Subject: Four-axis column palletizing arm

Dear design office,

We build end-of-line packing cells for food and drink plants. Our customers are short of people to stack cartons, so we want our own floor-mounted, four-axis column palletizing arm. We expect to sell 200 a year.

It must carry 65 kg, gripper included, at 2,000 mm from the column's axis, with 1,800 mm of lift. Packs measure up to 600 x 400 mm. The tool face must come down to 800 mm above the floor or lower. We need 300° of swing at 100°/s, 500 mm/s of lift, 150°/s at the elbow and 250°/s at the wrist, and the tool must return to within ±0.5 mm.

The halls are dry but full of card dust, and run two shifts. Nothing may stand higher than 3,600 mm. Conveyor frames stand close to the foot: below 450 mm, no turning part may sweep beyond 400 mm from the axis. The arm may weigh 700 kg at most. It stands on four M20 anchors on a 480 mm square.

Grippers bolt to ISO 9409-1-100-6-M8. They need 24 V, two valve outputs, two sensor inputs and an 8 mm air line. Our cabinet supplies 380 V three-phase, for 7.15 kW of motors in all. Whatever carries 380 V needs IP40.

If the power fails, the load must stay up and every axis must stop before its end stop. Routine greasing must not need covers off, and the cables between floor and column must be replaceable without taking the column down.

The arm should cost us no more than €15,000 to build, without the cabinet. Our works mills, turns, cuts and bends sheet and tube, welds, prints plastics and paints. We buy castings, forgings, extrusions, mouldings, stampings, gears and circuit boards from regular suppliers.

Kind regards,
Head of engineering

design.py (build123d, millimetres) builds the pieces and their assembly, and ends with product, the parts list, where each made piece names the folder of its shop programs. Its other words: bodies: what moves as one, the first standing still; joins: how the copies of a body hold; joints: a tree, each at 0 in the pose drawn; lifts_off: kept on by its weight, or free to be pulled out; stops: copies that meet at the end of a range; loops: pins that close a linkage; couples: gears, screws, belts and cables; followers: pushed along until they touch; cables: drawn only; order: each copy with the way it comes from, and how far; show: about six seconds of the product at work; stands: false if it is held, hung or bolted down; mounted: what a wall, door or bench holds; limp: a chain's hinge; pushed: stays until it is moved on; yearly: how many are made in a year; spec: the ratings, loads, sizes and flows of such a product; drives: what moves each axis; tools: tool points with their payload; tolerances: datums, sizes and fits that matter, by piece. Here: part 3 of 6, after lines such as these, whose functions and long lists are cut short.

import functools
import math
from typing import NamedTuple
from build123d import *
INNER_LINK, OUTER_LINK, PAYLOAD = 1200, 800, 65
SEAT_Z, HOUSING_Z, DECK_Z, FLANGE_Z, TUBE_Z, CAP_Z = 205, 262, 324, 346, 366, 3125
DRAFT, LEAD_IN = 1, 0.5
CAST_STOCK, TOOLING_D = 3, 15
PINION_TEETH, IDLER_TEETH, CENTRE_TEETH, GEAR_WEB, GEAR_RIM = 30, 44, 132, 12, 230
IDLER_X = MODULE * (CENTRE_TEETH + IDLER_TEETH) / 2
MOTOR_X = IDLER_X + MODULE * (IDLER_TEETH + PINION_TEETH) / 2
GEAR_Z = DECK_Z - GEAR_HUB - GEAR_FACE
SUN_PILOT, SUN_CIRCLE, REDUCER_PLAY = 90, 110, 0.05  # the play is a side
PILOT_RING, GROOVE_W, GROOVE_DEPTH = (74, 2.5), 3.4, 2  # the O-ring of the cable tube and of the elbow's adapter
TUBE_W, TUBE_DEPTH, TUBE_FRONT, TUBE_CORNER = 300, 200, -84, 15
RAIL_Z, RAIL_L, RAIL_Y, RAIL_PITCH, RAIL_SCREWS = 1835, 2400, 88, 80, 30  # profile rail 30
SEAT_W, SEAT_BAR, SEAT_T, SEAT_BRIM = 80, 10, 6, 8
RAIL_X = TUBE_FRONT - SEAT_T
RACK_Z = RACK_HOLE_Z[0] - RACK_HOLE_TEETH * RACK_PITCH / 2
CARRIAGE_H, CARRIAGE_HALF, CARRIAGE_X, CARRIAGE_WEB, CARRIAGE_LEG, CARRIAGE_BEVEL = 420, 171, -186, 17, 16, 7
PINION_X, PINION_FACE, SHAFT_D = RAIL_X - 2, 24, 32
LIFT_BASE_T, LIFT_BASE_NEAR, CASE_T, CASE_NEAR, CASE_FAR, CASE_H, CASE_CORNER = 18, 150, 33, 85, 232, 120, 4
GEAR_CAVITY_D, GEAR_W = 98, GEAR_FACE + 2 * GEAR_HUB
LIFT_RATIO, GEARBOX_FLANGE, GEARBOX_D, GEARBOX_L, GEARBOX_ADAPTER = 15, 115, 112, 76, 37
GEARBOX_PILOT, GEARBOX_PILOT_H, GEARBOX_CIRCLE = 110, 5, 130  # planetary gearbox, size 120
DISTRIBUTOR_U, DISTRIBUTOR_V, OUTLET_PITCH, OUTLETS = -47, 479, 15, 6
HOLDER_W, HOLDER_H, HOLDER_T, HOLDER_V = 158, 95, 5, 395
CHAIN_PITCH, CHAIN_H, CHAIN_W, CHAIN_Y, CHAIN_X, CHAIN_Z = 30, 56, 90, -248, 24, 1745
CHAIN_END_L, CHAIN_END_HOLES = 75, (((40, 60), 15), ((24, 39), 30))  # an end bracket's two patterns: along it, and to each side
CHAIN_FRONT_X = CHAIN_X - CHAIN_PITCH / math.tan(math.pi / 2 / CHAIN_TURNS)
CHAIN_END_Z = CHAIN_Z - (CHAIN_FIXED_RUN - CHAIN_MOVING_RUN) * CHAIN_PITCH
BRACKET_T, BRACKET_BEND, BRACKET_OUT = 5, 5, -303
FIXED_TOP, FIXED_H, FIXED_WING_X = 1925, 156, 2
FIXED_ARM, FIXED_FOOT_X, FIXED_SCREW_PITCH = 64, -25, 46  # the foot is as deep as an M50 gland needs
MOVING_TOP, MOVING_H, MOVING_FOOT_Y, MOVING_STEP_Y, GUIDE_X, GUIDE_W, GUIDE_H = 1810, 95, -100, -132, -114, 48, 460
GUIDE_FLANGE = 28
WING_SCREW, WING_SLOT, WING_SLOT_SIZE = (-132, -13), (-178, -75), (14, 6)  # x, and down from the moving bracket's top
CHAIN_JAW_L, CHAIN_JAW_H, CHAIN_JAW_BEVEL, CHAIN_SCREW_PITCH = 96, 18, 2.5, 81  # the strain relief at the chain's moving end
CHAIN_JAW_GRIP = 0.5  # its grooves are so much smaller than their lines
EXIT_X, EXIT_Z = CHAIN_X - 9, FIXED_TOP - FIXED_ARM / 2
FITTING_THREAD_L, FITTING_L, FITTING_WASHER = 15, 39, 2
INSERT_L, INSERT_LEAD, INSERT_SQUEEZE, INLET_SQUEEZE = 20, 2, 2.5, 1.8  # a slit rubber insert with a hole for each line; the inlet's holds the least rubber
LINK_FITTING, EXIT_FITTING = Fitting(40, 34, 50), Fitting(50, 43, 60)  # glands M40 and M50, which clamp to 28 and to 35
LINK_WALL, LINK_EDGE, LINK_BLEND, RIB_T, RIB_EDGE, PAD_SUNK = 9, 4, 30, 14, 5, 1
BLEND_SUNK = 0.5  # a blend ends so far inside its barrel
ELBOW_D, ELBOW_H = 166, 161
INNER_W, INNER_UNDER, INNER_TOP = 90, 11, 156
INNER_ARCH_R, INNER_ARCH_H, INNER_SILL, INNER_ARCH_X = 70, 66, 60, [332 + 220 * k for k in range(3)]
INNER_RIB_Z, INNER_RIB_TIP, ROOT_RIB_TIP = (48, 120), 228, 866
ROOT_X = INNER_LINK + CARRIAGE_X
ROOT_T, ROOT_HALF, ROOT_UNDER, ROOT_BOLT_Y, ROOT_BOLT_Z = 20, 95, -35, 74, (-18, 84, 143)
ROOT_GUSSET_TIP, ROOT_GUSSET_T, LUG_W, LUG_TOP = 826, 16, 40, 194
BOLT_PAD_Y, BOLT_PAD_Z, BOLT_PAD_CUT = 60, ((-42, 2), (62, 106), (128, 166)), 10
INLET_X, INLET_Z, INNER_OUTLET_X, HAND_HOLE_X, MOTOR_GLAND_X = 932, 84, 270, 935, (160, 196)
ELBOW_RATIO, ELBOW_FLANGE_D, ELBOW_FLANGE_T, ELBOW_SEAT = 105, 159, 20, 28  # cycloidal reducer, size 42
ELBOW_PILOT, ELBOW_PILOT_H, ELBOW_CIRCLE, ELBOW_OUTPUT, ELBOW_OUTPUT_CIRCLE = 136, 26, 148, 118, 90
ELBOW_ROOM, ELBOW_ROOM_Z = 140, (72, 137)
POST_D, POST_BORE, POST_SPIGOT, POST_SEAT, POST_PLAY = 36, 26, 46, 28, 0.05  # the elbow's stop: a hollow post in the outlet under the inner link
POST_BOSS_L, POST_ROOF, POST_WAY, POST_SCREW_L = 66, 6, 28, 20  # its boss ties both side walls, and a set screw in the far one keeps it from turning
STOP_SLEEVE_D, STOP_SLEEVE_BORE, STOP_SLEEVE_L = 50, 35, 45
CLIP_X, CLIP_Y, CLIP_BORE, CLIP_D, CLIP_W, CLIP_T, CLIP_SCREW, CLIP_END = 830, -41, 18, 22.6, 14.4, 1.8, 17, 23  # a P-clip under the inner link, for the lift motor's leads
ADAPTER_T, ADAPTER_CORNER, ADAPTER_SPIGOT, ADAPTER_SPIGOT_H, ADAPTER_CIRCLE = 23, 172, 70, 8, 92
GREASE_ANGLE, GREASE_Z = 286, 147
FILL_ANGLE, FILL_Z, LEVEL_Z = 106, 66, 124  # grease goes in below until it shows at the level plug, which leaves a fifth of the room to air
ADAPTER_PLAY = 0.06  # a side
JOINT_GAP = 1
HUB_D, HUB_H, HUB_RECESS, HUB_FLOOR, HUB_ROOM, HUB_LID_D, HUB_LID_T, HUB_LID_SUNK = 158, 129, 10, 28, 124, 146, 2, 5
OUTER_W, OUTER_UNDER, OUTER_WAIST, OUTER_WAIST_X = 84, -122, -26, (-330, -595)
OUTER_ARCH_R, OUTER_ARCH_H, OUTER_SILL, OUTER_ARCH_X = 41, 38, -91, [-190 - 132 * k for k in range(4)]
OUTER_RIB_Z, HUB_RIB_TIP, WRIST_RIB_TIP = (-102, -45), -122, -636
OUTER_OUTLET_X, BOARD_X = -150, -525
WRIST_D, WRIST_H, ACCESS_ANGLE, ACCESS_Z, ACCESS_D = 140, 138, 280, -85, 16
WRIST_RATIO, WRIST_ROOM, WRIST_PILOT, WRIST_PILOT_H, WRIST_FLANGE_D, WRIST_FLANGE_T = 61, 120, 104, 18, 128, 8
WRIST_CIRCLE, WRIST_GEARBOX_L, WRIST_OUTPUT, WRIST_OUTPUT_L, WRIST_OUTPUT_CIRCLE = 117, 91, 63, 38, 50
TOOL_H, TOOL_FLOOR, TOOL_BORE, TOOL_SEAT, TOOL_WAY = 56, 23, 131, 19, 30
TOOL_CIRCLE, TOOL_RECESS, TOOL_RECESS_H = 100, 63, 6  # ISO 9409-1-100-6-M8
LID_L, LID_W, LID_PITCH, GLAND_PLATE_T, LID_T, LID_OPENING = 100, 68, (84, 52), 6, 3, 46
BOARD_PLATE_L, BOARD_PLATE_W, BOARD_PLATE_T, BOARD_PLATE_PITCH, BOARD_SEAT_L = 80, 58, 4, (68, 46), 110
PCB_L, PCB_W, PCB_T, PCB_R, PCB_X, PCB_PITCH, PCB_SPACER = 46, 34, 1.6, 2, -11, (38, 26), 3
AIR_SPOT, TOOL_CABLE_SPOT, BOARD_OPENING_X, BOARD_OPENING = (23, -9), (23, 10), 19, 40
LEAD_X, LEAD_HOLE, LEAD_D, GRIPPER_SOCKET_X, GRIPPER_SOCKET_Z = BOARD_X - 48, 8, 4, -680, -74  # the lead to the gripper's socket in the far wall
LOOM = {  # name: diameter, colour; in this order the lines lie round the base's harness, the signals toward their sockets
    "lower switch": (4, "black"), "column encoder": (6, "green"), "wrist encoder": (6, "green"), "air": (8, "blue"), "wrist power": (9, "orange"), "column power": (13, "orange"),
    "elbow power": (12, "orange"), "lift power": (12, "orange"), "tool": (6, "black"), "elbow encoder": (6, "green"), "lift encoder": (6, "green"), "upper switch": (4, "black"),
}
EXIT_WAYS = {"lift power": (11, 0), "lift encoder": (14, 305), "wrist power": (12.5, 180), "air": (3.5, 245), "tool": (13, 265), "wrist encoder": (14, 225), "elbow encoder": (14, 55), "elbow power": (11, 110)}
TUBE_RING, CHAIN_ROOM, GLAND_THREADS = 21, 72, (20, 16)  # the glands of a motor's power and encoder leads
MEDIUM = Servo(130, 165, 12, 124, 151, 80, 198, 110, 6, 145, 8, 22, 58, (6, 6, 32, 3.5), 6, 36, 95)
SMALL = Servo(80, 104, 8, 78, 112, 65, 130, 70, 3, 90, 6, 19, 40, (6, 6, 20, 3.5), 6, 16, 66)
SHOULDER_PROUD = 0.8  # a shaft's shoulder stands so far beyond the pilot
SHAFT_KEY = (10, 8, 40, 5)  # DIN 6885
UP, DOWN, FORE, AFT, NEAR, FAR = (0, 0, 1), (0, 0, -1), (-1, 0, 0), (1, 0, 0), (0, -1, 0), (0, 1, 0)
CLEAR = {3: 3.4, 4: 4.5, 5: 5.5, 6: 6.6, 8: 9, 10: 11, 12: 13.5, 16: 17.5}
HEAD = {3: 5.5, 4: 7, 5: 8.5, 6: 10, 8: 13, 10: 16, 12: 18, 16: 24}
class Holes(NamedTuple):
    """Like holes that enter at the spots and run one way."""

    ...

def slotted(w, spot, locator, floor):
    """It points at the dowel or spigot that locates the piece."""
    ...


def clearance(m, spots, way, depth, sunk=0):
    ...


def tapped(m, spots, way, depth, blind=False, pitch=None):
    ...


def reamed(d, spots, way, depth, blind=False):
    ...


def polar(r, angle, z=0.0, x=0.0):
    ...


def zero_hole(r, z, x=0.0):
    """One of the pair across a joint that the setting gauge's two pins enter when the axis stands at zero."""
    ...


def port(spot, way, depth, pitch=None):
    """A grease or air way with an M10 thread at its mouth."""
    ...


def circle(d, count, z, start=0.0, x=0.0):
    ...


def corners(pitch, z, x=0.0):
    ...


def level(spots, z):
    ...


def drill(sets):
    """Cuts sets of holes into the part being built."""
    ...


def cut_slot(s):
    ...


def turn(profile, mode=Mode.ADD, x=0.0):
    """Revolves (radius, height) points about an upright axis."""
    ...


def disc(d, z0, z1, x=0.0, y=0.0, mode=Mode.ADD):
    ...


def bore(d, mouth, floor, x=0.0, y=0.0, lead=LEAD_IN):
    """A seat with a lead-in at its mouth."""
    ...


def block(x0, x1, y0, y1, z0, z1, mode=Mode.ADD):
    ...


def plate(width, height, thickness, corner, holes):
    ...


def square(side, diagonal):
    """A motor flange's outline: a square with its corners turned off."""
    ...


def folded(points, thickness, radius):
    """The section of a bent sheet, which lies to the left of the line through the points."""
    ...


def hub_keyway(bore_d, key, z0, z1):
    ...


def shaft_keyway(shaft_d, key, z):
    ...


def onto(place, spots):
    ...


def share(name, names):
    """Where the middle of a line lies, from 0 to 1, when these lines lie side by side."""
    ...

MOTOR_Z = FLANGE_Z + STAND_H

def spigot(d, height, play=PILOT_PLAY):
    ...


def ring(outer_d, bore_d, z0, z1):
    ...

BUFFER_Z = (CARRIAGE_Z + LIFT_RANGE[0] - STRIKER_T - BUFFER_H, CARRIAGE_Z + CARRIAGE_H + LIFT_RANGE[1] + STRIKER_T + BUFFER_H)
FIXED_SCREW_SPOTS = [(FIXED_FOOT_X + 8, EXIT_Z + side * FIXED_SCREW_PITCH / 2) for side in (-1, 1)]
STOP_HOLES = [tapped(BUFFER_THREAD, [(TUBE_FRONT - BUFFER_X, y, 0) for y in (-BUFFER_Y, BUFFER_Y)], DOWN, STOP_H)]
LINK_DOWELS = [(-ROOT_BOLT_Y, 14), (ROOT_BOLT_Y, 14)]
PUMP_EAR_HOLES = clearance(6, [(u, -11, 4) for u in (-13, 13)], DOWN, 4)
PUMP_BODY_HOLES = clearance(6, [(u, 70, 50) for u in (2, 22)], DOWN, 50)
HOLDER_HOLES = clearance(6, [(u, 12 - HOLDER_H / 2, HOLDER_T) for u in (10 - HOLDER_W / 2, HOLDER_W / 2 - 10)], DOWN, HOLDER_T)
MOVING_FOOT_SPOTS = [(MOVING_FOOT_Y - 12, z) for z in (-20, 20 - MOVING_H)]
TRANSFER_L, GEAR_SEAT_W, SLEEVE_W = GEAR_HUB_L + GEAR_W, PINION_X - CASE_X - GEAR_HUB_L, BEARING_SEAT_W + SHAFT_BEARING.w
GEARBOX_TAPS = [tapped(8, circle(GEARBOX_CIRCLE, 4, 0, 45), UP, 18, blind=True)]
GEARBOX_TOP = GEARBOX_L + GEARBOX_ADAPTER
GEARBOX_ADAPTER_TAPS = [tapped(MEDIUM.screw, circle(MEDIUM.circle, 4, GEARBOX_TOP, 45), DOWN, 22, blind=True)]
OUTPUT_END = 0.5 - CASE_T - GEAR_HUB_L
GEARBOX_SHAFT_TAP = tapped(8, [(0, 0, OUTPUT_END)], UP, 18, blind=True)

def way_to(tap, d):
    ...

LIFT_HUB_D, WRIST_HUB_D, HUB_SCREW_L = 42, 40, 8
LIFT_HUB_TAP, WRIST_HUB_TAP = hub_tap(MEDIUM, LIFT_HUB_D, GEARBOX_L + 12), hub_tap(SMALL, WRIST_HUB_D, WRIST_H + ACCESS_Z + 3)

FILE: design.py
def make_lift_gearbox_case():
    with BuildPart() as case:
        extrude(square(GEARBOX_FLANGE, 152), 28)
        disc(GEARBOX_D, 28, GEARBOX_L)
        spigot(GEARBOX_PILOT, GEARBOX_PILOT_H)
        turn([(0, -GEARBOX_PILOT_H), (20.1, -GEARBOX_PILOT_H), (20.1, 20), (45, 20), (45, GEARBOX_L), (0, GEARBOX_L)], Mode.SUBTRACT)
        drill(GEARBOX_TAPS)
    return case.part


def make_lift_gearbox_adapter():
    with BuildPart() as adapter:
        extrude(Pos(0, 0, GEARBOX_L) * square(MEDIUM.frame, MEDIUM.corner), GEARBOX_ADAPTER)
        bore(MEDIUM.pilot, GEARBOX_TOP, GEARBOX_TOP - MEDIUM.pilot_h - 0.5)
        disc(LIFT_HUB_D + 0.2, GEARBOX_L, GEARBOX_TOP, mode=Mode.SUBTRACT)
        drill([*GEARBOX_ADAPTER_TAPS, way_to(LIFT_HUB_TAP, MEDIUM.frame)])
    return adapter.part


def make_lift_gearbox_output():
    end, shoulder = OUTPUT_END, GEAR_W - CASE_T
    with BuildPart() as output:
        turn([(0, end), (SHAFT_D / 2 - LEAD_IN, end), (SHAFT_D / 2, end + LEAD_IN), (SHAFT_D / 2, shoulder), (20, shoulder), (20, 21), (44, 21), (44, 48), (9, 48), (9, 28), (0, 28)])
        shaft_keyway(SHAFT_D, SHAFT_KEY, shoulder - TRANSFER_L / 2)
        drill([GEARBOX_SHAFT_TAP])
    return output.part


def input_hub(s, face, hub_d, stem_d, stem_end, taps=()):
    """A gearbox's input: a keyed hub for the shaft of a motor that stands at the height face, and the sun gear's stem."""
    top, floor = face - s.pilot_h - SHOULDER_PROUD, face - s.shaft_l - 0.8
    with BuildPart() as hub:
        disc(hub_d, floor - 5, top)
        disc(stem_d, stem_end, floor)
        bore(s.shaft, top, floor)
        hub_keyway(s.shaft, s.key, floor, top)
        drill(taps)
    return hub.part


def make_pump_body():
    with BuildPart() as body:
        block(-24, 24, -20, 0, 0, 4)
        block(-22, 44, 0, 90, 0, 50)
        fillet(body.edges().filter_by(Axis.Y).group_by(Axis.Z)[-1], 4)
        for u, w, d in PUMP_CANS:
            add(Solid.make_cylinder(d / 2, 6, Plane((u, 90, w), z_dir=FAR)))
        for v in (16, 42):  # outlet and bleed plugs
            add(Solid.make_cylinder(8, 8, Plane((24, v, 50))))
        add(Solid.make_cylinder(7, 34, Plane((-13, 24, 50))))
        drill([PUMP_EAR_HOLES, PUMP_BODY_HOLES])
    return body.part


PUMP_CANS = [(4, 46, 70), (60, 14, 56)]  # reservoir and spare cartridge: across, forward, diameter


def make_pump_reservoir():
    with BuildPart() as cans:
        for u, w, d in PUMP_CANS:
            add(Solid.make_cylinder(d / 2, 126, Plane((u, 96, w), z_dir=FAR)))
        block(20, 50, 96, 102, 14, 40)
    return cans.part


def make_pump_cap():
    u, w, d = PUMP_CANS[0]
    with BuildPart() as cap:
        for r, v, h in ((d / 2 + 6, 222, 15), (16, 237, 8)):
            add(Solid.make_cylinder(r, h, Plane((u, v, w), z_dir=FAR)))
    return cap.part


def make_pump_lever():
    with BuildPart() as lever:
        for r, v, h in ((4, 12, 246), (10, 258, 45)):
            add(Solid.make_cylinder(r, h, Plane((-13, v, 90), z_dir=FAR)))
        fillet(lever.edges().filter_by(GeomType.CIRCLE).filter_by(lambda e: e.radius > 9), 4)
        add(Solid.make_cylinder(7, 12, Plane((-13, 24, 84))))
    return lever.part


OUTLET_U = [(k - (OUTLETS - 1) / 2) * OUTLET_PITCH for k in range(OUTLETS)]
DISTRIBUTOR_HOLES = clearance(5, [(u, 0, 14) for u in (-54, 54)], DOWN, 14)
HOLDER_TAPS = tapped(5, [(u, DISTRIBUTOR_V - HOLDER_V - HOLDER_H / 2, HOLDER_T) for u, _, _ in DISTRIBUTOR_HOLES.spots], DOWN, HOLDER_T)


def make_distributor():
    with BuildPart() as distributor:
        block(-61, 61, -7, 7, 0, 14)
        block(-46, 46, -66, 7, 0, 14)
        for u in OUTLET_U:
            add(Solid.make_cylinder(7, 72, Plane((u, 6, 13), z_dir=NEAR)))
            add(Solid.make_cylinder(5, 14, Plane((u, -66, 13), z_dir=NEAR)))
        drill([DISTRIBUTOR_HOLES])
    return distributor.part


def make_distributor_plate():
    return plate(HOLDER_W, HOLDER_H, HOLDER_T, 5, [HOLDER_HOLES, HOLDER_TAPS])


# ================================================================ energy chain (a link runs along x from its first pin)
CHAIN_PIN, CHAIN_PLATE, CHAIN_BAR, CHAIN_END_PAD = 12, 4, 15, 12
CHAIN_SWING = 29
CHAIN_END_TAPS = [tapped(5, [(x, y, CHAIN_H / 2) for x in along for y in (-side, side)], DOWN, CHAIN_END_PAD) for along, side in CHAIN_END_HOLES]


def chain_bars():
    for z in (-CHAIN_H / 2, CHAIN_H / 2 - CHAIN_PLATE):
        block((CHAIN_PITCH - CHAIN_BAR) / 2, (CHAIN_PITCH + CHAIN_BAR) / 2, 1 - CHAIN_W / 2, CHAIN_W / 2 - 1, z, z + CHAIN_PLATE)

def make_chain_outer_link():
    with BuildPart() as link:
        for y in (CHAIN_W / 2, CHAIN_PLATE - CHAIN_W / 2):
            with BuildSketch(Plane.XZ.offset(-y)):
                h = CHAIN_H / 2
                Polygon((-14, 0), (-6, -h), (CHAIN_PITCH + 6, -h), (CHAIN_PITCH + 14, 0), (CHAIN_PITCH + 6, h), (-6, h), align=None)
                with Locations((0, 0), (CHAIN_PITCH, 0)):
                    Circle(CHAIN_PIN / 2 + 0.1, mode=Mode.SUBTRACT)
            extrude(amount=CHAIN_PLATE)
        chain_bars()
    return link.part


def make_chain_inner_link():
    half, h = CHAIN_W / 2 - CHAIN_PLATE - 0.3, CHAIN_H / 2
    with BuildPart() as link:
        for y in (half, CHAIN_PLATE - half):
            with BuildSketch(Plane.XZ.offset(-y)):
                Polygon((-14, 0), (-7, 6 - h), (CHAIN_PITCH + 7, 6 - h), (CHAIN_PITCH + 14, 0), (CHAIN_PITCH + 7, h - 6), (-7, h - 6), align=None)
                with Locations((CHAIN_PITCH / 2, 0)):
                    Rectangle(CHAIN_BAR - 3, CHAIN_H)
            extrude(amount=CHAIN_PLATE)
        for z in (-h, h - CHAIN_PLATE):
            block((CHAIN_PITCH - CHAIN_BAR) / 2, (CHAIN_PITCH + CHAIN_BAR) / 2, -half, half, z, z + CHAIN_PLATE)
        for x in (0, CHAIN_PITCH):
            for side in (-1, 1):
                add(Solid.make_cylinder(CHAIN_PIN / 2, CHAIN_PLATE, Plane((x, side * half, 0), z_dir=(0, side, 0))))
    return link.part


def make_chain_end():
    h = CHAIN_H / 2
    with BuildPart() as end:
        for y in (CHAIN_W / 2, CHAIN_PLATE - CHAIN_W / 2):
            with BuildSketch(Plane.XZ.offset(-y)):
                Polygon((-14, 0), (-6, -h), (25, -h), (CHAIN_END_L, h - 14), (CHAIN_END_L, h), (-6, h), align=None)
                Circle(CHAIN_PIN / 2 + 0.1, mode=Mode.SUBTRACT)
            extrude(amount=CHAIN_PLATE)
        block(18, CHAIN_END_L, 1 - CHAIN_W / 2, CHAIN_W / 2 - 1, h - CHAIN_END_PAD, h)
        drill(CHAIN_END_TAPS)
    return end.part


FIXED_WEB_X, MOVING_WEB_X = CHAIN_X + CHAIN_H / 2, CHAIN_FRONT_X - CHAIN_H / 2
FIXED_SECTION = [(FIXED_WING_X, BRACKET_OUT), (FIXED_WEB_X + BRACKET_T, BRACKET_OUT), (FIXED_WEB_X + BRACKET_T, -TUBE_W / 2), (FIXED_FOOT_X, -TUBE_W / 2)]
FIXED_WEB_CUT, FIXED_WING_CUT = (-165, -190), (70, 24)  # where the web's and the wing's edges slant in
FIXED_FOOT_HOLES = clearance(6, [(x, -TUBE_W / 2 - BRACKET_T, z - FIXED_TOP) for x, z in FIXED_SCREW_SPOTS], FAR, BRACKET_T)
FIXED_WAY = Holes([(EXIT_X, -TUBE_W / 2 - BRACKET_T, EXIT_Z - FIXED_TOP)], FAR, EXIT_FITTING.thread + 1, BRACKET_T)
FIXED_CHAIN_HOLES = clearance(5, [(FIXED_WEB_X + BRACKET_T, CHAIN_Y + y, CHAIN_Z + x - FIXED_TOP) for x, y, _ in CHAIN_END_TAPS[0].spots], FORE, BRACKET_T)


def make_fixed_bracket():
    with BuildPart() as bracket:
        extrude(folded(FIXED_SECTION, BRACKET_T, BRACKET_BEND), -FIXED_H)
        with BuildSketch(Plane.YZ):
            Polygon((0, -FIXED_ARM), (FIXED_WEB_CUT[0], -FIXED_ARM), (FIXED_WEB_CUT[1], -FIXED_H), (0, -FIXED_H), align=None)
        extrude(amount=100, both=True, mode=Mode.SUBTRACT)
        with BuildSketch(Plane.XZ.offset(-BRACKET_OUT)):
            Polygon((FIXED_WING_X, -FIXED_WING_CUT[0]), (FIXED_WING_X, -FIXED_H), (FIXED_WING_CUT[1], -FIXED_H), align=None)
        extrude(amount=BRACKET_T, both=True, mode=Mode.SUBTRACT)
        drill([FIXED_FOOT_HOLES, FIXED_WAY, FIXED_CHAIN_HOLES])
    return bracket.part


MOVING_SECTION = [(CARRIAGE_X - BRACKET_T, MOVING_FOOT_Y), (CARRIAGE_X - BRACKET_T, MOVING_STEP_Y), (MOVING_WEB_X - BRACKET_T, MOVING_STEP_Y), (MOVING_WEB_X - BRACKET_T, BRACKET_OUT), (GUIDE_X, BRACKET_OUT),
                  (GUIDE_X, BRACKET_OUT + GUIDE_FLANGE)]
MOVING_FOOT_HOLES = clearance(6, [(CARRIAGE_X - BRACKET_T, y, z) for y, z in MOVING_FOOT_SPOTS], AFT, BRACKET_T)
MOVING_SPARE_HOLES, MOVING_CHAIN_HOLES = (clearance(5, [(MOVING_WEB_X - BRACKET_T, CHAIN_Y + y, CHAIN_END_Z + x - MOVING_TOP) for x, y, _ in taps.spots], AFT, BRACKET_T) for taps in CHAIN_END_TAPS)
CHAIN_JAW_T = CHAIN_H / 2
CHAIN_JAW_HOLES = clearance(5, [(CHAIN_JAW_T, side * CHAIN_SCREW_PITCH / 2, CHAIN_JAW_H / 2) for side in (-1, 1)], FORE, CHAIN_JAW_T)
MOVING_JAW_HOLES = clearance(5, [(MOVING_WEB_X - BRACKET_T, CHAIN_Y + y, -z) for _, y, z in CHAIN_JAW_HOLES.spots], AFT, BRACKET_T)
WING_TAP = tapped(5, [(WING_SCREW[0], BRACKET_OUT, WING_SCREW[1])], FAR, BRACKET_T)


def moving_blank():
    with BuildPart() as blank:
        extrude(folded(MOVING_SECTION, BRACKET_T, BRACKET_BEND), -GUIDE_H)
        block(MOVING_WEB_X - BRACKET_T, GUIDE_X - GUIDE_W, BRACKET_OUT, 0, -GUIDE_H, -MOVING_H, Mode.SUBTRACT)
        with BuildSketch(Plane.XZ.offset(-BRACKET_OUT)):
            with Locations(WING_SLOT):
                SlotOverall(*WING_SLOT_SIZE, rotation=90)
        extrude(amount=-BRACKET_T, mode=Mode.SUBTRACT)
        drill([MOVING_FOOT_HOLES, MOVING_SPARE_HOLES, MOVING_CHAIN_HOLES])
    return blank.part


def make_moving_bracket():
    """Carries the chain's moving end and its strain relief; its long tail, folded to an angle, stands beside the chain's moving run."""
    with BuildPart() as bracket:
        add(moving_blank())
        drill([MOVING_JAW_HOLES, WING_TAP])
    return bracket.part


def in_chain(name):
    return CHAIN_ROOM * (share(name, list(EXIT_WAYS)) - 0.5)


CHAIN_GROOVES = [Holes([(0, in_chain(name), CHAIN_JAW_H)], DOWN, LOOM[name][0] - CHAIN_JAW_GRIP, CHAIN_JAW_H) for name in EXIT_WAYS]


def chain_jaw_outline():
    with BuildSketch() as outline:
        Rectangle(CHAIN_JAW_T, CHAIN_JAW_L, align=(Align.MIN, Align.CENTER))
        chamfer(outline.vertices().group_by(Axis.X)[-1], CHAIN_JAW_BEVEL)  # clears the bracket's bend
    return outline.sketch


def make_chain_jaw():
    """Two of them close on each other, and so grip each line in its own groove, in line with the chain."""
    with BuildPart() as jaw:
        extrude(chain_jaw_outline(), CHAIN_JAW_H)
        drill([*CHAIN_GROOVES, CHAIN_JAW_HOLES])
    return jaw.part


def conduit_fitting(f):
    r, m = f.d / 2, f.thread / 2
    with BuildPart() as fitting:
        turn([(f.bore / 2, -FITTING_THREAD_L), (m - 1, -FITTING_THREAD_L), (m, 1 - FITTING_THREAD_L), (m, 0), (r, 0), (r, FITTING_L - 1), (r - 1, FITTING_L), (f.bore / 2, FITTING_L)])
        for y in (-r, r - 2):  # spanner flats
            block(-r, r, y, y + 2, 0, 8, Mode.SUBTRACT)
    return fitting.part


def fitting_washer(f):
    return ring(f.d + 2, f.thread + 0.4, 0, FITTING_WASHER)


def gland_insert(f, ways, squeeze=INSERT_SQUEEZE):
    with BuildPart() as insert:
        disc(f.bore + squeeze, 0, INSERT_L)
        for name, way in ways.items():
            disc(LOOM[name][0], 0, INSERT_L, *polar(*way)[:2], Mode.SUBTRACT)
    return insert.part


def make_lead_clip():  # P-clip 18; band and lining as one
    with BuildPart() as clip:
        with BuildSketch(Plane.XZ):
            with Locations((0, CLIP_D / 2)):
                Circle(CLIP_D / 2)
            Rectangle(CLIP_END, CLIP_T, align=Align.MIN)
            with Locations((0, CLIP_D / 2)):
                Circle(CLIP_BORE / 2, mode=Mode.SUBTRACT)
        extrude(amount=CLIP_W / 2, both=True)
        drill([clearance(5, [(CLIP_SCREW, 0, 0)], UP, CLIP_T)])
    return clip.part


def cable_gland(m, flats, height, bore_d):
    r, cap = m / 2, 0.56 * flats
    with BuildPart() as gland:
        turn([(0, -8), (r, -8), (r, 0), (0.95 * r, 0), (0.95 * r, 5.5), (cap, 5.5), (cap, height - 6), (0.72 * cap, height), (0, height)])
        with BuildSketch():
            RegularPolygon(flats / 2, 6, major_radius=False)
        extrude(amount=3.5)
        disc(bore_d, -8, height, mode=Mode.SUBTRACT)
    return gland.part


# ================================================================ links (origin on the elbow's axis; cast with the parting on y = 0)
def drawn(outline, half):
    """A side outline drawn both ways from the parting, with its draft."""
    with BuildPart() as body:
        with BuildSketch(Plane.XZ):
            add(outline)
        extrude(amount=half, both=True, taper=DRAFT)
    return body.part


def beam(outline, width, barrels):
    """A link's beam with rounded edges; its flanks sweep out into the barrels, each given by its place and diameter."""
    box, half = outline.bounding_box(), width / 2
    with BuildPart() as body:
        add(drawn(outline, 2 * half))
        with BuildSketch(Plane.XY.offset(box.min.Y - 1)) as plan:
            with Locations((box.center().X, 0)):
                Rectangle(box.size.X + 2, width)
            for x, d in barrels:
                with Locations((x, 0)):
                    Circle(d / 2 - BLEND_SUNK)
            fillet(plan.vertices().filter_by(lambda v: abs(abs(v.Y) - half) < 1e-3 and box.min.X < v.X < box.max.X), LINK_BLEND)
        extrude(amount=box.size.Y + 2, mode=Mode.INTERSECT)
        fillet(body.edges().filter_by(lambda e: abs(e.center().Y) > half - 0.1 and e.bounding_box().size.X > 1), LINK_EDGE)
    return body.part


def side_outline(*points, blend=0.0):
    with BuildSketch() as outline:
        Polygon(*points, align=None)
        if blend:
            ends = outline.vertices().group_by(Axis.X)
            fillet([v for bend in ends[1:-1] for v in bend], blend)
    return outline.sketch


def between(x0, x1, z0, z1):
    return side_outline((x0, z0), (x1, z0), (x1, z1), (x0, z1))


def barrel(d, z0, z1, x=0.0):
    with BuildPart() as body:
        add(drawn(between(x - d, x + d, z0 - CAST_STOCK, z1 + CAST_STOCK), d))
        disc(d, z0 - 10, z1 + 10, x, mode=Mode.INTERSECT)
    return body.part


def rib(z, tip_x, tip_y, root_x, root_y):
    """A fin on both side walls, from nothing at its tip to its full width at a barrel or the root flange."""
    with BuildPart() as fin:
        with BuildSketch(Plane.XY.offset(z - RIB_T)):
            Polygon((tip_x, -tip_y), (tip_x, tip_y), (root_x, root_y), (root_x, -root_y), align=None)
        extrude(amount=2 * RIB_T, dir=UP)
        add(drawn(between(min(tip_x, root_x) - 10, max(tip_x, root_x) + 10, z - RIB_T / 2, z + RIB_T / 2), root_y + 1), mode=Mode.INTERSECT)
        fillet(fin.edges().filter_by(lambda e: abs(e.center().Y) > tip_y and e.bounding_box().size.X > 1), RIB_EDGE)
    return fin.part


def arches(r, height, sill, places):
    with BuildSketch() as windows:
        with Locations(*((x, sill + height - r) for x in places)):
            Circle(r)
        split(bisect_by=Plane((0, sill, 0), z_dir=FAR))
    return windows.sketch


def drains(places, under, top):
    """Holes through floor and roof, which also hold a link on the mill."""
    return [Holes([(x, 0, z) for x in places], way, CLEAR[6], 3 * LINK_WALL) for z, way in ((under, UP), (top, DOWN))]


def inner_arches():
    return arches(INNER_ARCH_R, INNER_ARCH_H, INNER_SILL, INNER_ARCH_X)


def outer_arches():
    return arches(OUTER_ARCH_R, OUTER_ARCH_H, OUTER_SILL, OUTER_ARCH_X)


@functools.cache
def inner_link_blank():
    """The outside as cast, with stock on the barrel's ends and the root's faces."""
    front, back = ROOT_X - ROOT_T - 2, ROOT_X + CAST_STOCK
    with BuildPart() as blank:
        add(beam(between(ELBOW_D / 8, ROOT_X - 5, INNER_UNDER, INNER_TOP), INNER_W, [(0, ELBOW_D)]))
        add(barrel(ELBOW_D, 0, ELBOW_H))
        flange = drawn(between(front, back, ROOT_UNDER, INNER_TOP + 3), ROOT_HALF)
        add(flange.fillet(8, flange.edges().filter_by(Axis.X).filter_by(lambda e: abs(e.center().Y) > 1)))
        add(drawn(between(front + 1, back - 1, INNER_TOP, LUG_TOP), LUG_W / 2))
        add(drawn(side_outline((ROOT_GUSSET_TIP - 20, INNER_UNDER + 5), (front + 4, ROOT_UNDER + 2), (front + 4, INNER_UNDER + 5)), ROOT_GUSSET_T / 2))
        for z in INNER_RIB_Z:
            add(rib(z, INNER_RIB_TIP + 10, INNER_W / 2 - 1, 14, ELBOW_D / 2 - 2))
            add(rib(z, ROOT_RIB_TIP - 3, INNER_W / 2 - 1, front + 4, ROOT_HALF - 2))
    return blank.part


def box_room(outline, width):
    with BuildPart() as room:
        extrude(Plane.XZ * outline, width / 2 - LINK_WALL, both=True)
        faces = room.faces().sort_by(Axis.Y)
        fillet(faces[0].edges() + faces[-1].edges(), LINK_EDGE)
    return room.part


@functools.cache
def inner_link_rooms():
    """What the cores leave: the beam's hollow with its windows, and the grease chamber of the elbow."""
    low, high = ELBOW_ROOM_Z
    with BuildPart() as hollow:
        add(box_room(between(ELBOW_D / 2, ROOT_X + 12, INNER_UNDER + LINK_WALL, INNER_TOP - LINK_WALL), INNER_W))
        boss = side_outline((INNER_OUTLET_X - POST_BOSS_L / 2 - 2, INNER_UNDER), (INNER_OUTLET_X + POST_BOSS_L / 2 + 2, INNER_UNDER), (INNER_OUTLET_X + POST_BOSS_L / 2, POST_BOSS_Z), (INNER_OUTLET_X - POST_BOSS_L / 2, POST_BOSS_Z)).face()
        extrude(Plane.XZ * boss.fillet_2d(2 * LINK_EDGE, boss.vertices().group_by(Axis.Y)[-1]), INNER_W / 2, both=True, mode=Mode.SUBTRACT)
        extrude(Plane.XZ * inner_arches(), INNER_W / 2 + 1, both=True)
    with BuildPart() as chamber:
        flange_r, pilot_r, neck_r = ELBOW_FLANGE_D / 2 - CAST_STOCK, ELBOW_PILOT / 2 - CAST_STOCK, ADAPTER_SPIGOT / 2 - CAST_STOCK
        turn([(0, -6), (flange_r, -6), (flange_r, ELBOW_SEAT - CAST_STOCK), (pilot_r, ELBOW_SEAT - CAST_STOCK), (pilot_r, low - 10), (ELBOW_ROOM / 2, low), (ELBOW_ROOM / 2, high - 6),
              (ELBOW_ROOM / 2 - 6, high), (neck_r, high), (neck_r, ELBOW_H + 6), (0, ELBOW_H + 6)])
    return hollow.part, chamber.part


ELBOW_CASE_HOLES = clearance(6, circle(ELBOW_CIRCLE, 16, -ELBOW_FLANGE_T), UP, ELBOW_FLANGE_T)
ADAPTER_SPOTS = circle(ADAPTER_CIRCLE, 4, 0, 45)
ROOT_BOLTS = clearance(10, [(ROOT_X - ROOT_T, y, z) for y in (-ROOT_BOLT_Y, ROOT_BOLT_Y) for z in ROOT_BOLT_Z], AFT, ROOT_T)
INNER_OUTLET_Z, HAND_HOLE_Z, SIDE_SEAT_Y = INNER_UNDER + PAD_SUNK, INNER_TOP - PAD_SUNK, INNER_W / 2 - 0.5
POST_BOSS_Z = INNER_OUTLET_Z + POST_SEAT + POST_ROOF
CLIP_LEAN = Rot(-DRAFT, 0, 0)  # the underside has the casting's draft
CLIP_PLACE = Pos(CLIP_X, 0, INNER_UNDER) * CLIP_LEAN * Location(Plane((0, CLIP_Y, 0), x_dir=FAR, z_dir=DOWN))
CLIP_TAP = tapped(5, onto(CLIP_PLACE, [(CLIP_SCREW, 0, 0)]), tuple(-CLIP_PLACE.z_axis.direction), LINK_WALL)
POST_TAP = tapped(8, [(INNER_OUTLET_X, INNER_W / 2, INNER_OUTLET_Z + POST_SEAT / 2)], NEAR, (INNER_W - POST_SPIGOT) / 2 + 1)
ELBOW_VENT = port(polar(ELBOW_D / 2, GREASE_ANGLE, GREASE_Z), polar(-1, GREASE_ANGLE), ELBOW_D / 2 - 28, 1)
ELBOW_FILL = port(polar(ELBOW_D / 2, FILL_ANGLE, FILL_Z), polar(-1, FILL_ANGLE), ELBOW_D / 2 - 28)
ELBOW_LEVEL = tapped(10, [polar(ELBOW_D / 2, FILL_ANGLE, LEVEL_Z)], polar(-1, FILL_ANGLE), (ELBOW_D - ELBOW_ROOM) / 2 + 1)
INNER_DRAINS = drains((130, 442, 790), INNER_UNDER, INNER_TOP)
INNER_HOLES = [
    tapped(6, level(ELBOW_CASE_HOLES.spots, ELBOW_SEAT), UP, 17, blind=True),
    tapped(8, level(ADAPTER_SPOTS, ELBOW_H), DOWN, 14, blind=True),
    tapped(5, corners(LID_PITCH, INNER_OUTLET_Z, INNER_OUTLET_X), UP, LINK_WALL - PAD_SUNK),
    tapped(5, corners(LID_PITCH, HAND_HOLE_Z, HAND_HOLE_X), DOWN, LINK_WALL - PAD_SUNK),
    ROOT_BOLTS._replace(spots=[(ROOT_X, y, z) for _, y, z in ROOT_BOLTS.spots], way=FORE),
    reamed(8, [(ROOT_X, y, z) for y, z in LINK_DOWELS], FORE, 14, blind=True),
    tapped(LINK_FITTING.thread, [(INLET_X, -SIDE_SEAT_Y, INLET_Z)], FAR, LINK_WALL, pitch=1.5),
    *(tapped(m, [(x, SIDE_SEAT_Y, INLET_Z)], NEAR, LINK_WALL, pitch=1.5) for m, x in zip(GLAND_THREADS, MOTOR_GLAND_X)),
    ELBOW_VENT,
    ELBOW_FILL,
    ELBOW_LEVEL,
    CLIP_TAP,
    POST_TAP,
    zero_hole(ELBOW_D / 2, ELBOW_SEAT + 8),
]
SIDE_SEATS = [(INLET_X, -1, LINK_FITTING.d + 4), *((x, 1, 1.5 * m) for m, x in zip(GLAND_THREADS, MOTOR_GLAND_X))]  # along the link, side, diameter


def lid_seat(x, z, way, length=LID_L, opening=LID_OPENING, opening_x=0.0):
    """A flat for a plate, and the opening under it."""
    block(x - length / 2 - 2, x + length / 2 + 2, -INNER_W, INNER_W, min(z, z + 3 * way), max(z, z + 3 * way), Mode.SUBTRACT)
    bore(opening, z, z - way * (LINK_WALL + 1), x + opening_x, lead=0)


def make_inner_link():
    with BuildPart() as link:
        add(inner_link_blank())
        add(inner_link_rooms(), mode=Mode.SUBTRACT)
        disc(ELBOW_D + 4, -10, 0, mode=Mode.SUBTRACT)
        disc(ELBOW_D + 4, ELBOW_H, ELBOW_H + 10, mode=Mode.SUBTRACT)
        block(ROOT_X, ROOT_X + 10, -200, 200, -200, 300, Mode.SUBTRACT)
        bore(ELBOW_FLANGE_D + 1, 0, ELBOW_SEAT)
        bore(ELBOW_PILOT, ELBOW_SEAT, ELBOW_SEAT + ELBOW_PILOT_H + 2, lead=1)
        bore(ADAPTER_SPIGOT, ELBOW_H, ELBOW_ROOM_Z[1])
        lid_seat(INNER_OUTLET_X, INNER_OUTLET_Z, -1, opening=POST_WAY)
        bore(POST_SPIGOT, INNER_OUTLET_Z, INNER_OUTLET_Z + POST_SEAT, INNER_OUTLET_X)
        disc(POST_WAY, INNER_OUTLET_Z, POST_BOSS_Z, INNER_OUTLET_X, mode=Mode.SUBTRACT)
        lid_seat(HAND_HOLE_X, HAND_HOLE_Z, 1)
        for side in (-1, 1):
            with BuildSketch(Plane.XZ.offset(-side * BOLT_PAD_Y)):
                for z0, z1 in BOLT_PAD_Z:
                    with Locations((ROOT_X - ROOT_T - BOLT_PAD_CUT / 2, (z0 + z1) / 2)):
                        SlotOverall(z1 - z0, BOLT_PAD_CUT, rotation=90)
            extrude(amount=ROOT_HALF, dir=(0, side, 0), mode=Mode.SUBTRACT)
        for x, side, d in SIDE_SEATS:
            add(Solid.make_cylinder(d / 2, 5, Plane((x, side * SIDE_SEAT_Y, INLET_Z), z_dir=(0, side, 0))), mode=Mode.SUBTRACT)
        drill(INNER_DRAINS + INNER_HOLES)
    return link.part


POST_R, POST_IN, POST_OUT = (POST_SPIGOT - POST_PLAY) / 2, POST_SEAT - 0.2, GLAND_PLATE_T + STOP_SLEEVE_L
POST_PROFILE = [(POST_D / 2 - 1, POST_OUT), (POST_D / 2, POST_OUT - 2), (POST_D / 2, 1), (POST_D / 2 + 1, 0), (POST_R, 0), (POST_R, LEAD_IN - POST_IN), (POST_R - LEAD_IN, -POST_IN)]
POST_MOUTH = [(POST_BORE / 2 + 2, POST_OUT), (POST_BORE / 2, POST_OUT - 4)]


def make_stop_post():
    """Either flank of the outer link meets its sleeve, 20 degrees beyond the elbow's range, of which the brake needs 12; the lines to the wrist run through it."""
    with BuildPart() as post:
        turn([*POST_PROFILE, (POST_BORE / 2, -POST_IN), *POST_MOUTH[::-1]])
        bore(LINK_FITTING.bore, -POST_IN, INSERT_L - POST_IN, lead=INSERT_LEAD)
    return post.part


def make_stop_sleeve():
    with BuildPart() as sleeve:
        disc(STOP_SLEEVE_D, 0, STOP_SLEEVE_L)
        disc(STOP_SLEEVE_BORE, 0, STOP_SLEEVE_L, mode=Mode.SUBTRACT)
    return sleeve.part


ELBOW_OUTPUT_Z = -ELBOW_SEAT - JOINT_GAP - HUB_RECESS
HUB_BOLTS = clearance(10, circle(ELBOW_OUTPUT_CIRCLE, 9, -HUB_FLOOR, 30), UP, HUB_FLOOR - HUB_RECESS)  # on washers, tightened to 50 N m
HUB_DOWEL = polar(ELBOW_OUTPUT_CIRCLE / 2, 90, -HUB_RECESS)
HUB_SLOT = slotted(8, HUB_DOWEL, (0, 0), -HUB_RECESS - 13)
ELBOW_OUTPUT_TAPS = [tapped(10, level(HUB_BOLTS.spots, ELBOW_OUTPUT_Z), UP, 19, blind=True)]
ELBOW_SEAL_Z, INPUT_GEAR_D, INPUT_SEAL = 10, 35, (35, 52, 7)


def make_elbow_reducer_case():
    r = ELBOW_PILOT / 2 - REDUCER_PLAY
    with BuildPart() as case:
        turn([(60, -27), (r, -27), (r, -ELBOW_FLANGE_T), (ELBOW_FLANGE_D / 2, -ELBOW_FLANGE_T), (ELBOW_FLANGE_D / 2, 0), (r, 0), (r, ELBOW_SEAL_Z - 1.7), (r - 2, ELBOW_SEAL_Z - 1.7), (r - 2, ELBOW_SEAL_Z + 1.7),
              (r, ELBOW_SEAL_Z + 1.7), (r, ELBOW_PILOT_H - 1), (r - 1, ELBOW_PILOT_H), (60, ELBOW_PILOT_H), (60, 13), (53, 13), (53, -8), (60, -8)])
        drill([ELBOW_CASE_HOLES])
    return case.part


def make_elbow_reducer_output():
    r = ELBOW_OUTPUT / 2
    with BuildPart() as output:
        turn([(0, ELBOW_OUTPUT_Z), (r - 1, ELBOW_OUTPUT_Z), (r, ELBOW_OUTPUT_Z + 1), (r, -21), (52, -21), (52, ELBOW_PILOT_H - 1), (13, ELBOW_PILOT_H - 1), (13, -10), (0, -10)])
        drill([*ELBOW_OUTPUT_TAPS, reamed(8, level([HUB_DOWEL], ELBOW_OUTPUT_Z), UP, 13, blind=True)])
    return output.part


ELBOW_MOTOR_H = ELBOW_H + ADAPTER_T - ELBOW_SEAT  # above the reducer's flange
INPUT_SCREW_Z = ELBOW_MOTOR_H - MEDIUM.shaft_l - 9


def make_elbow_input_gear():
    with BuildPart() as gear:
        add(input_hub(MEDIUM, ELBOW_MOTOR_H, INPUT_GEAR_D, 24, 8))
        drill([clearance(MEDIUM.tap, [(0, 0, 8)], UP, ELBOW_MOTOR_H - MEDIUM.shaft_l - 8, sunk=INPUT_SCREW_Z - 8)])
    return gear.part


ADAPTER_RECESS, ADAPTER_SEAL_Z, ADAPTER_WAY = ADAPTER_T - MEDIUM.pilot_h - 0.5, 2, INPUT_GEAR_D + 8
ADAPTER_GROOVE = PILOT_RING[0] - 0.4  # its inner diameter
ADAPTER_SCREWS = clearance(8, level(ADAPTER_SPOTS, ADAPTER_RECESS), DOWN, ADAPTER_RECESS, sunk=8.5)
ADAPTER_HOLES = [ADAPTER_SCREWS, tapped(MEDIUM.screw, circle(MEDIUM.circle, 4, ADAPTER_T, 45), DOWN, ADAPTER_T)]


def make_elbow_adapter():
    with BuildPart() as adapter:
        extrude(square(MEDIUM.frame, ADAPTER_CORNER), ADAPTER_T)
        spigot(ADAPTER_SPIGOT, ADAPTER_SPIGOT_H, ADAPTER_PLAY)
        add(ring(ADAPTER_GROOVE + 2 * GROOVE_W, ADAPTER_GROOVE, 0, GROOVE_DEPTH), mode=Mode.SUBTRACT)
        bore(MEDIUM.pilot, ADAPTER_T, ADAPTER_RECESS)
        bore(INPUT_SEAL[1], ADAPTER_RECESS, ADAPTER_SEAL_Z, lead=1)
        disc(ADAPTER_WAY, -ADAPTER_SPIGOT_H, ADAPTER_T, mode=Mode.SUBTRACT)
        drill(ADAPTER_HOLES)
    return adapter.part


def outer_side(inset, x0, x1):
    """The outer link from the side: a straight underside, and a back that dips between the barrels."""
    waist, low = OUTER_WAIST - inset, OUTER_UNDER + inset
    return side_outline((x0, low), (x1, low), (x1, -1.5 - inset), (-HUB_D / 2 + 4, -1.5 - inset), (OUTER_WAIST_X[0], waist), (OUTER_WAIST_X[1], waist),
                        (WRIST_D / 2 - OUTER_LINK - 12, -1.5 - inset), (x0, -1.5 - inset), blend=400)


@functools.cache
def outer_link_blank():
    with BuildPart() as blank:
        add(beam(outer_side(0, WRIST_D / 8 - OUTER_LINK, -HUB_D / 8), OUTER_W, [(0, HUB_D), (-OUTER_LINK, WRIST_D)]))
        add(barrel(HUB_D, -HUB_H, 0))
        add(barrel(WRIST_D, -WRIST_H, 0, -OUTER_LINK))
        for z in OUTER_RIB_Z:
            add(rib(z, HUB_RIB_TIP - 3, OUTER_W / 2 - 1, -22, HUB_D / 2 - 3.5))
            add(rib(z, WRIST_RIB_TIP + 6, OUTER_W / 2 - 1, 12 - OUTER_LINK, WRIST_D / 2 - 1.5))
    return blank.part


@functools.cache
def outer_link_room():
    """One core: the beam's hollow, its windows and both barrels."""
    pilot_r, ledge = WRIST_PILOT / 2 - CAST_STOCK, WRIST_PILOT_H - WRIST_H
    with BuildPart() as room:
        add(box_room(outer_side(LINK_WALL, -OUTER_LINK, 0), OUTER_W))
        disc(HUB_D - 2 * LINK_WALL, -HUB_FLOOR - 2, 0, mode=Mode.SUBTRACT)
        disc(WRIST_D - 2 * LINK_WALL, -WRIST_H, ledge + 4, -OUTER_LINK, mode=Mode.SUBTRACT)
        extrude(Plane.XZ * outer_arches(), OUTER_W / 2 + 1, both=True)
        turn([(0, -HUB_H - 6), (HUB_ROOM / 2, -HUB_H - 6), (HUB_ROOM / 2, -HUB_FLOOR - 6), (HUB_ROOM / 2 - 4, -HUB_FLOOR - 2), (0, -HUB_FLOOR - 2)])
        turn([(0, -WRIST_H - 6), (pilot_r, -WRIST_H - 6), (pilot_r, ledge), (WRIST_ROOM / 2, ledge + 6), (WRIST_ROOM / 2, 6), (0, 6)], x=-OUTER_LINK)
    return room.part


WRIST_CASE_HOLES = clearance(5, circle(WRIST_CIRCLE, 8, -WRIST_FLANGE_T, 22.5), UP, WRIST_FLANGE_T)
HUB_LID_HOLES = clearance(4, circle(HUB_LID_D - 11, 4, 0, 45), UP, HUB_LID_T)
HUB_LID_Z, OUTER_OUTLET_Z, BOARD_Z = HUB_LID_SUNK - HUB_H, OUTER_UNDER + PAD_SUNK, OUTER_WAIST - PAD_SUNK
HUB_SEAT_D = 114
OUTER_DRAINS = drains((-256, -440, -660), OUTER_UNDER, OUTER_WAIST + 14)
GRIPPER_SOCKET_TAP = tapped(16, [(GRIPPER_SOCKET_X, OUTER_W / 2, GRIPPER_SOCKET_Z)], NEAR, LINK_WALL, pitch=1.5)
OUTER_HOLES = [
    GRIPPER_SOCKET_TAP,
    Holes([(LEAD_X, 0, BOARD_Z)], DOWN, LEAD_HOLE, LINK_WALL + 1),
    HUB_BOLTS,
    tapped(4, level(HUB_LID_HOLES.spots, HUB_LID_Z), UP, 10, blind=True),
    tapped(5, [(x - OUTER_LINK, y, -WRIST_H) for x, y, _ in WRIST_CASE_HOLES.spots], UP, 13, blind=True),
    tapped(5, corners(LID_PITCH, OUTER_OUTLET_Z, OUTER_OUTLET_X), UP, LINK_WALL - PAD_SUNK),
    tapped(4, corners(BOARD_PLATE_PITCH, BOARD_Z, BOARD_X), DOWN, LINK_WALL - PAD_SUNK),
    Holes([polar(WRIST_D / 2, ACCESS_ANGLE, ACCESS_Z, -OUTER_LINK)], polar(-1, ACCESS_ANGLE), ACCESS_D, 12),
    zero_hole(HUB_D / 2, -(HUB_RECESS + HUB_FLOOR) / 2),
    zero_hole(WRIST_D / 2, WRIST_PILOT_H / 2 - WRIST_H, -OUTER_LINK),
]


def make_outer_link():
    with BuildPart() as link:
        add(outer_link_blank())
        add(outer_link_room(), mode=Mode.SUBTRACT)
        block(-OUTER_LINK - WRIST_D, HUB_D, -HUB_D, HUB_D, 0, 10, Mode.SUBTRACT)
        disc(HUB_D + 4, -HUB_H - 10, -HUB_H, mode=Mode.SUBTRACT)
        disc(WRIST_D + 4, -WRIST_H - 10, -WRIST_H, -OUTER_LINK, mode=Mode.SUBTRACT)
        bore(ELBOW_OUTPUT, 0, -HUB_RECESS)
        disc(HUB_SEAT_D, -HUB_FLOOR - 4, -HUB_FLOOR, mode=Mode.SUBTRACT)
        bore(HUB_LID_D + 1, -HUB_H, HUB_LID_Z, lead=0)
        bore(WRIST_PILOT, -WRIST_H, WRIST_PILOT_H - WRIST_H + 4, -OUTER_LINK)
        lid_seat(OUTER_OUTLET_X, OUTER_OUTLET_Z, -1)
        lid_seat(BOARD_X, BOARD_Z, 1, BOARD_SEAT_L, BOARD_OPENING, BOARD_OPENING_X)
        drill(OUTER_DRAINS + OUTER_HOLES)
        cut_slot(HUB_SLOT)
    return link.part


def make_hub_lid():
    with BuildPart() as lid:
        disc(HUB_LID_D, 0, HUB_LID_T)
        drill([HUB_LID_HOLES])
    return lid.part


def lid_holes(thickness):
    return clearance(5, corners(LID_PITCH, thickness), DOWN, thickness)


GLAND_PLATE_TAP = tapped(LINK_FITTING.thread, [(0, 0, GLAND_PLATE_T)], DOWN, GLAND_PLATE_T, pitch=1.5)


def make_gland_plate():
    return plate(LID_L, LID_W, GLAND_PLATE_T, 6, [lid_holes(GLAND_PLATE_T), GLAND_PLATE_TAP])


def make_hand_hole_lid():
    return plate(LID_L, LID_W, LID_T, 6, [lid_holes(LID_T)])


BOARD_PLATE_HOLES = clearance(4, corners(BOARD_PLATE_PITCH, BOARD_PLATE_T), DOWN, BOARD_PLATE_T)

BOARD_PLATE_TAPS = [tapped(m, level(spots, BOARD_PLATE_T), DOWN, BOARD_PLATE_T, pitch=pitch) for m, spots, pitch in ((3, corners(PCB_PITCH, 0, PCB_X), None), (14, [(*AIR_SPOT, 0)], 1), (12, [(*TOOL_CABLE_SPOT, 0)], 1.5))]
PCB_HOLES = Holes(corners(PCB_PITCH, PCB_T), DOWN, 3.2, PCB_T)


def make_board_plate():
    return plate(BOARD_PLATE_L, BOARD_PLATE_W, BOARD_PLATE_T, 5, [BOARD_PLATE_HOLES, *BOARD_PLATE_TAPS])


def make_tool_board():
    """Terminals for the gripper: fused 24 V, two valve switches with their diodes, two sensor inputs; lamps for the supply and the sensors."""
    return plate(PCB_L, PCB_W, PCB_T, PCB_R, [PCB_HOLES])


WRIST_MOTOR_TAPS = [tapped(SMALL.screw, circle(SMALL.circle, 4, WRIST_GEARBOX_L, 45), DOWN, 14, blind=True)]
TOOL_SCREW_SPOTS, TOOL_DOWEL = circle(WRIST_OUTPUT_CIRCLE, 8, 0)[1:], polar(WRIST_OUTPUT_CIRCLE / 2, 0)
WRIST_OUTPUT_TAPS = [tapped(6, level(TOOL_SCREW_SPOTS, -WRIST_OUTPUT_L), UP, 12, blind=True)]


def make_wrist_gearbox_case():
    r = WRIST_PILOT / 2
    with BuildPart() as case:
        turn([(32, -24), (48, -24), (48, -WRIST_FLANGE_T), (WRIST_FLANGE_D / 2, -WRIST_FLANGE_T), (WRIST_FLANGE_D / 2, 0), (r, 0), (r, 15), (r - 2, 17), (r - 2, WRIST_GEARBOX_L - 22), (r - 0.5, WRIST_GEARBOX_L - 22),
              (r - 0.5, WRIST_GEARBOX_L), (20.1, WRIST_GEARBOX_L), (20.1, 44), (41, 44), (41, -20), (32, -20)])
        bore(SMALL.pilot, WRIST_GEARBOX_L, WRIST_GEARBOX_L - SMALL.pilot_h - 0.5)
        drill([WRIST_CASE_HOLES, *WRIST_MOTOR_TAPS, way_to(WRIST_HUB_TAP, WRIST_PILOT)])
    return case.part


def make_wrist_gearbox_output():
    r = WRIST_OUTPUT / 2
    with BuildPart() as output:
        turn([(0, -WRIST_OUTPUT_L), (r - LEAD_IN, -WRIST_OUTPUT_L), (r, LEAD_IN - WRIST_OUTPUT_L), (r, 13), (40, 13), (40, 42), (8, 42), (8, 16), (0, 16)])
        drill([*WRIST_OUTPUT_TAPS, reamed(6, level([TOOL_DOWEL], -WRIST_OUTPUT_L), UP, 10, blind=True)])
    return output.part


TOOL_SCREWS = clearance(6, level(TOOL_SCREW_SPOTS, TOOL_RECESS_H), UP, TOOL_SEAT - TOOL_RECESS_H, sunk=6.5)
TOOL_HOLES = [TOOL_SCREWS, reamed(6, level([TOOL_DOWEL], TOOL_RECESS_H), UP, TOOL_SEAT - TOOL_RECESS_H),
              tapped(8, circle(TOOL_CIRCLE, 6, 0, 30), UP, 14, blind=True), reamed(8, [polar(TOOL_CIRCLE / 2, 0)], UP, 10, blind=True)]
TOOL_ZERO = zero_hole(WRIST_D / 2, TOOL_FLOOR / 2)
TOOL_PILOT = WRIST_OUTPUT + 2 * REDUCER_PLAY  # the play lets the gearbox's spigot and the dowel go in together


def make_tool_flange():
    """A cup that covers the gearbox's output."""
    with BuildPart() as flange:
        disc(WRIST_D, 0, TOOL_H)
        chamfer(flange.edges().sort_by(Axis.Z)[0], 1)
        bore(TOOL_BORE, TOOL_H, TOOL_FLOOR)
        bore(TOOL_PILOT, TOOL_FLOOR, TOOL_SEAT)
        bore(TOOL_RECESS, 0, TOOL_RECESS_H)
        disc(TOOL_WAY, 0, TOOL_H, mode=Mode.SUBTRACT)
        drill([*TOOL_HOLES, TOOL_ZERO])
    return flange.part


# ================================================================ standard parts
@functools.cache
def screw(standard, m, length):
    with BuildPart() as part:
        tip = min(0.12 * m, 0.6)
        turn([(0, -length), (m / 2 - tip, -length), (m / 2, tip - length), (m / 2, 0), (0, 0)])
        top = {"ISO4762": m, "ISO7380": 0.55 * m, "ISO4026": 0}[standard]
        if standard == "ISO4762":
            turn([(0, 0), (HEAD[m] / 2, 0), (HEAD[m] / 2, 0.9 * m), (HEAD[m] / 2 - 0.1 * m, m), (0, m)])
        elif standard == "ISO7380":
            r = {3: 5.7, 4: 7.6, 5: 9.5, 6: 10.5}[m] / 2
            turn([(0, 0), (r, 0), (r, 0.15 * top), (0.8 * r, 0.62 * top), (0.45 * r, top), (0, top)])
        with BuildSketch(Plane.XY.offset(top)):
            RegularPolygon(m * (0.4 if standard == "ISO4762" else 0.28), 6, major_radius=False)
        extrude(amount=-m * (0.55 if standard == "ISO4762" else 0.35), mode=Mode.SUBTRACT)
    return part.part


@functools.cache
def dowel(d, length):
    with BuildPart() as pin:
        disc(d, 0, length)
        chamfer(pin.edges().filter_by(GeomType.CIRCLE), d / 10)
    return pin.part


@functools.cache
def parallel_key(width, height, length, _):
    with BuildPart() as key:
        with BuildSketch():
            SlotOverall(length, width)
        extrude(amount=height)
    return key.part


def inner_ring(b):
    return ring(b.ring, b.bore, 0, b.w)


def outer_ring(b):
    return ring(b.d, b.ring + 0.5, 0, b.w)


def with_balls(race, b, mode):
    with BuildPart() as piece:
        add(race(b))
        with Locations((0, 0, b.w / 2)):
            Torus((b.d + b.bore) / 4, 0.15 * (b.d - b.bore) + 0.2 * (mode == Mode.SUBTRACT), mode=mode)
    return piece.part


def lip_seal(shaft_d, bore_d, width):
    r, h, w = shaft_d / 2, (bore_d - shaft_d) / 2, width
    case = [(0.93, 0), (1, 0.1), (1, 0.9), (0.93, 1), (0.76, 1), (0.72, 0.95), (0.72, 0.28)]
    lip = [(0.3, 0.28), (0.25, 0.42), (0.4, 0.6), (0.36, 0.88), (0.23, 0.95), (0, 0.72), (0.205, 0.28), (0.22, 0)]
    with BuildPart() as seal:
        turn([(r + a * h, b * w) for a, b in case] + [(r + a * w, b * w) for a, b in lip])
    return seal.part


def o_ring(bore_d, cord):
    with BuildPart() as rubber:
        Torus((bore_d + cord) / 2, cord / 2)
    return rubber.part


def hex_nut(m, flats, height):
    with BuildPart() as nut:
        with BuildSketch():
            RegularPolygon(flats / 2, 6, major_radius=False)
            Circle(m / 2, mode=Mode.SUBTRACT)
        extrude(amount=height)
    return nut.part


def make_lead_sleeve():
    with BuildPart() as sleeve:
        turn([(LEAD_D / 2, -LINK_WALL), (LEAD_HOLE / 2, -LINK_WALL), (LEAD_HOLE / 2, 0), (5.5, 0), (5.5, 1.5), (LEAD_D / 2, 1.5)])
    return sleeve.part


def make_gripper_socket():  # M12, coding A, for a hole M16x1.5
    with BuildPart() as socket:
        turn([(0, -19), (3.4, -19), (3.4, -15), (8, -15), (8, 0), (10, 0), (10, 3.6), (9.6, 4), (6, 4), (6, -5), (4.2, -5), (4.2, 3.5), (0, 3.5)])
        block(-0.45, 0.45, 3.85, 4.5, -5, 4, Mode.SUBTRACT)
    return socket.part


# ================================================================ where the pieces stand
def front(x, y=0.0, z=0.0):
    """The frame of a piece that is drawn as seen from the arm."""
    return Location(Plane((x, y, z), x_dir=NEAR, z_dir=FORE))


def facing(spot, way, x_dir=None):
    return Location(Plane(spot, x_dir=x_dir, z_dir=way))


def seats(holes, place, washer=0.0):
    """Where the heads of the screws in these holes bear."""
    way = Vector(holes.way)
    return [place * facing(Vector(spot) + way * (holes.sunk - washer), -way) for spot in holes.spots]


def meshed(angle, count, toward, mate_count):
    """The turn of a gear that lies toward that angle from one whose first tooth stands at angle."""
    return toward + 180 + 180 / mate_count - (angle - toward) * count / mate_count


FLIP = Rot(180, 0, 0)
AT_REDUCER, AT_HOUSING, AT_DECK, AT_FLANGE = Pos(0, 0, SEAT_Z), Pos(0, 0, HOUSING_Z), Pos(0, 0, DECK_Z), Pos(0, 0, FLANGE_Z)
AT_CENTRE_GEAR, AT_STAND = Pos(0, 0, GEAR_Z), Pos(MOTOR_X, 0, FLANGE_Z)
BASE_IDLER_TURN = meshed(0, CENTRE_TEETH, 0, IDLER_TEETH)
AT_BASE_IDLER = Pos(IDLER_X, 0, DECK_Z - GEAR_W) * Rot(0, 0, BASE_IDLER_TURN)
BASE_PINION_TURN = Rot(0, 0, meshed(BASE_IDLER_TURN, IDLER_TEETH, 0, PINION_TEETH))
AT_MOTOR_PINION, AT_COLUMN_ROTOR = Pos(MOTOR_X, 0, GEAR_Z) * BASE_PINION_TURN, Pos(MOTOR_X, 0, MOTOR_Z) * BASE_PINION_TURN
AT_SEATS = [facing((TUBE_FRONT, side * RAIL_Y, RAIL_Z), FORE, (0, 0, side)) for side in (-1, 1)]
AT_RAILS = [seat * Pos(0, 0, SEAT_T) for seat in AT_SEATS]
AT_RACK = front(RAIL_X, 0, RACK_Z)
AT_STOPS = [facing((TUBE_FRONT, 0, z), way, FORE) for z, way in zip(BUFFER_Z, (UP, DOWN))]
AT_BUFFERS = [seat for stop in AT_STOPS for seat in seats(STOP_HOLES[0], stop)]
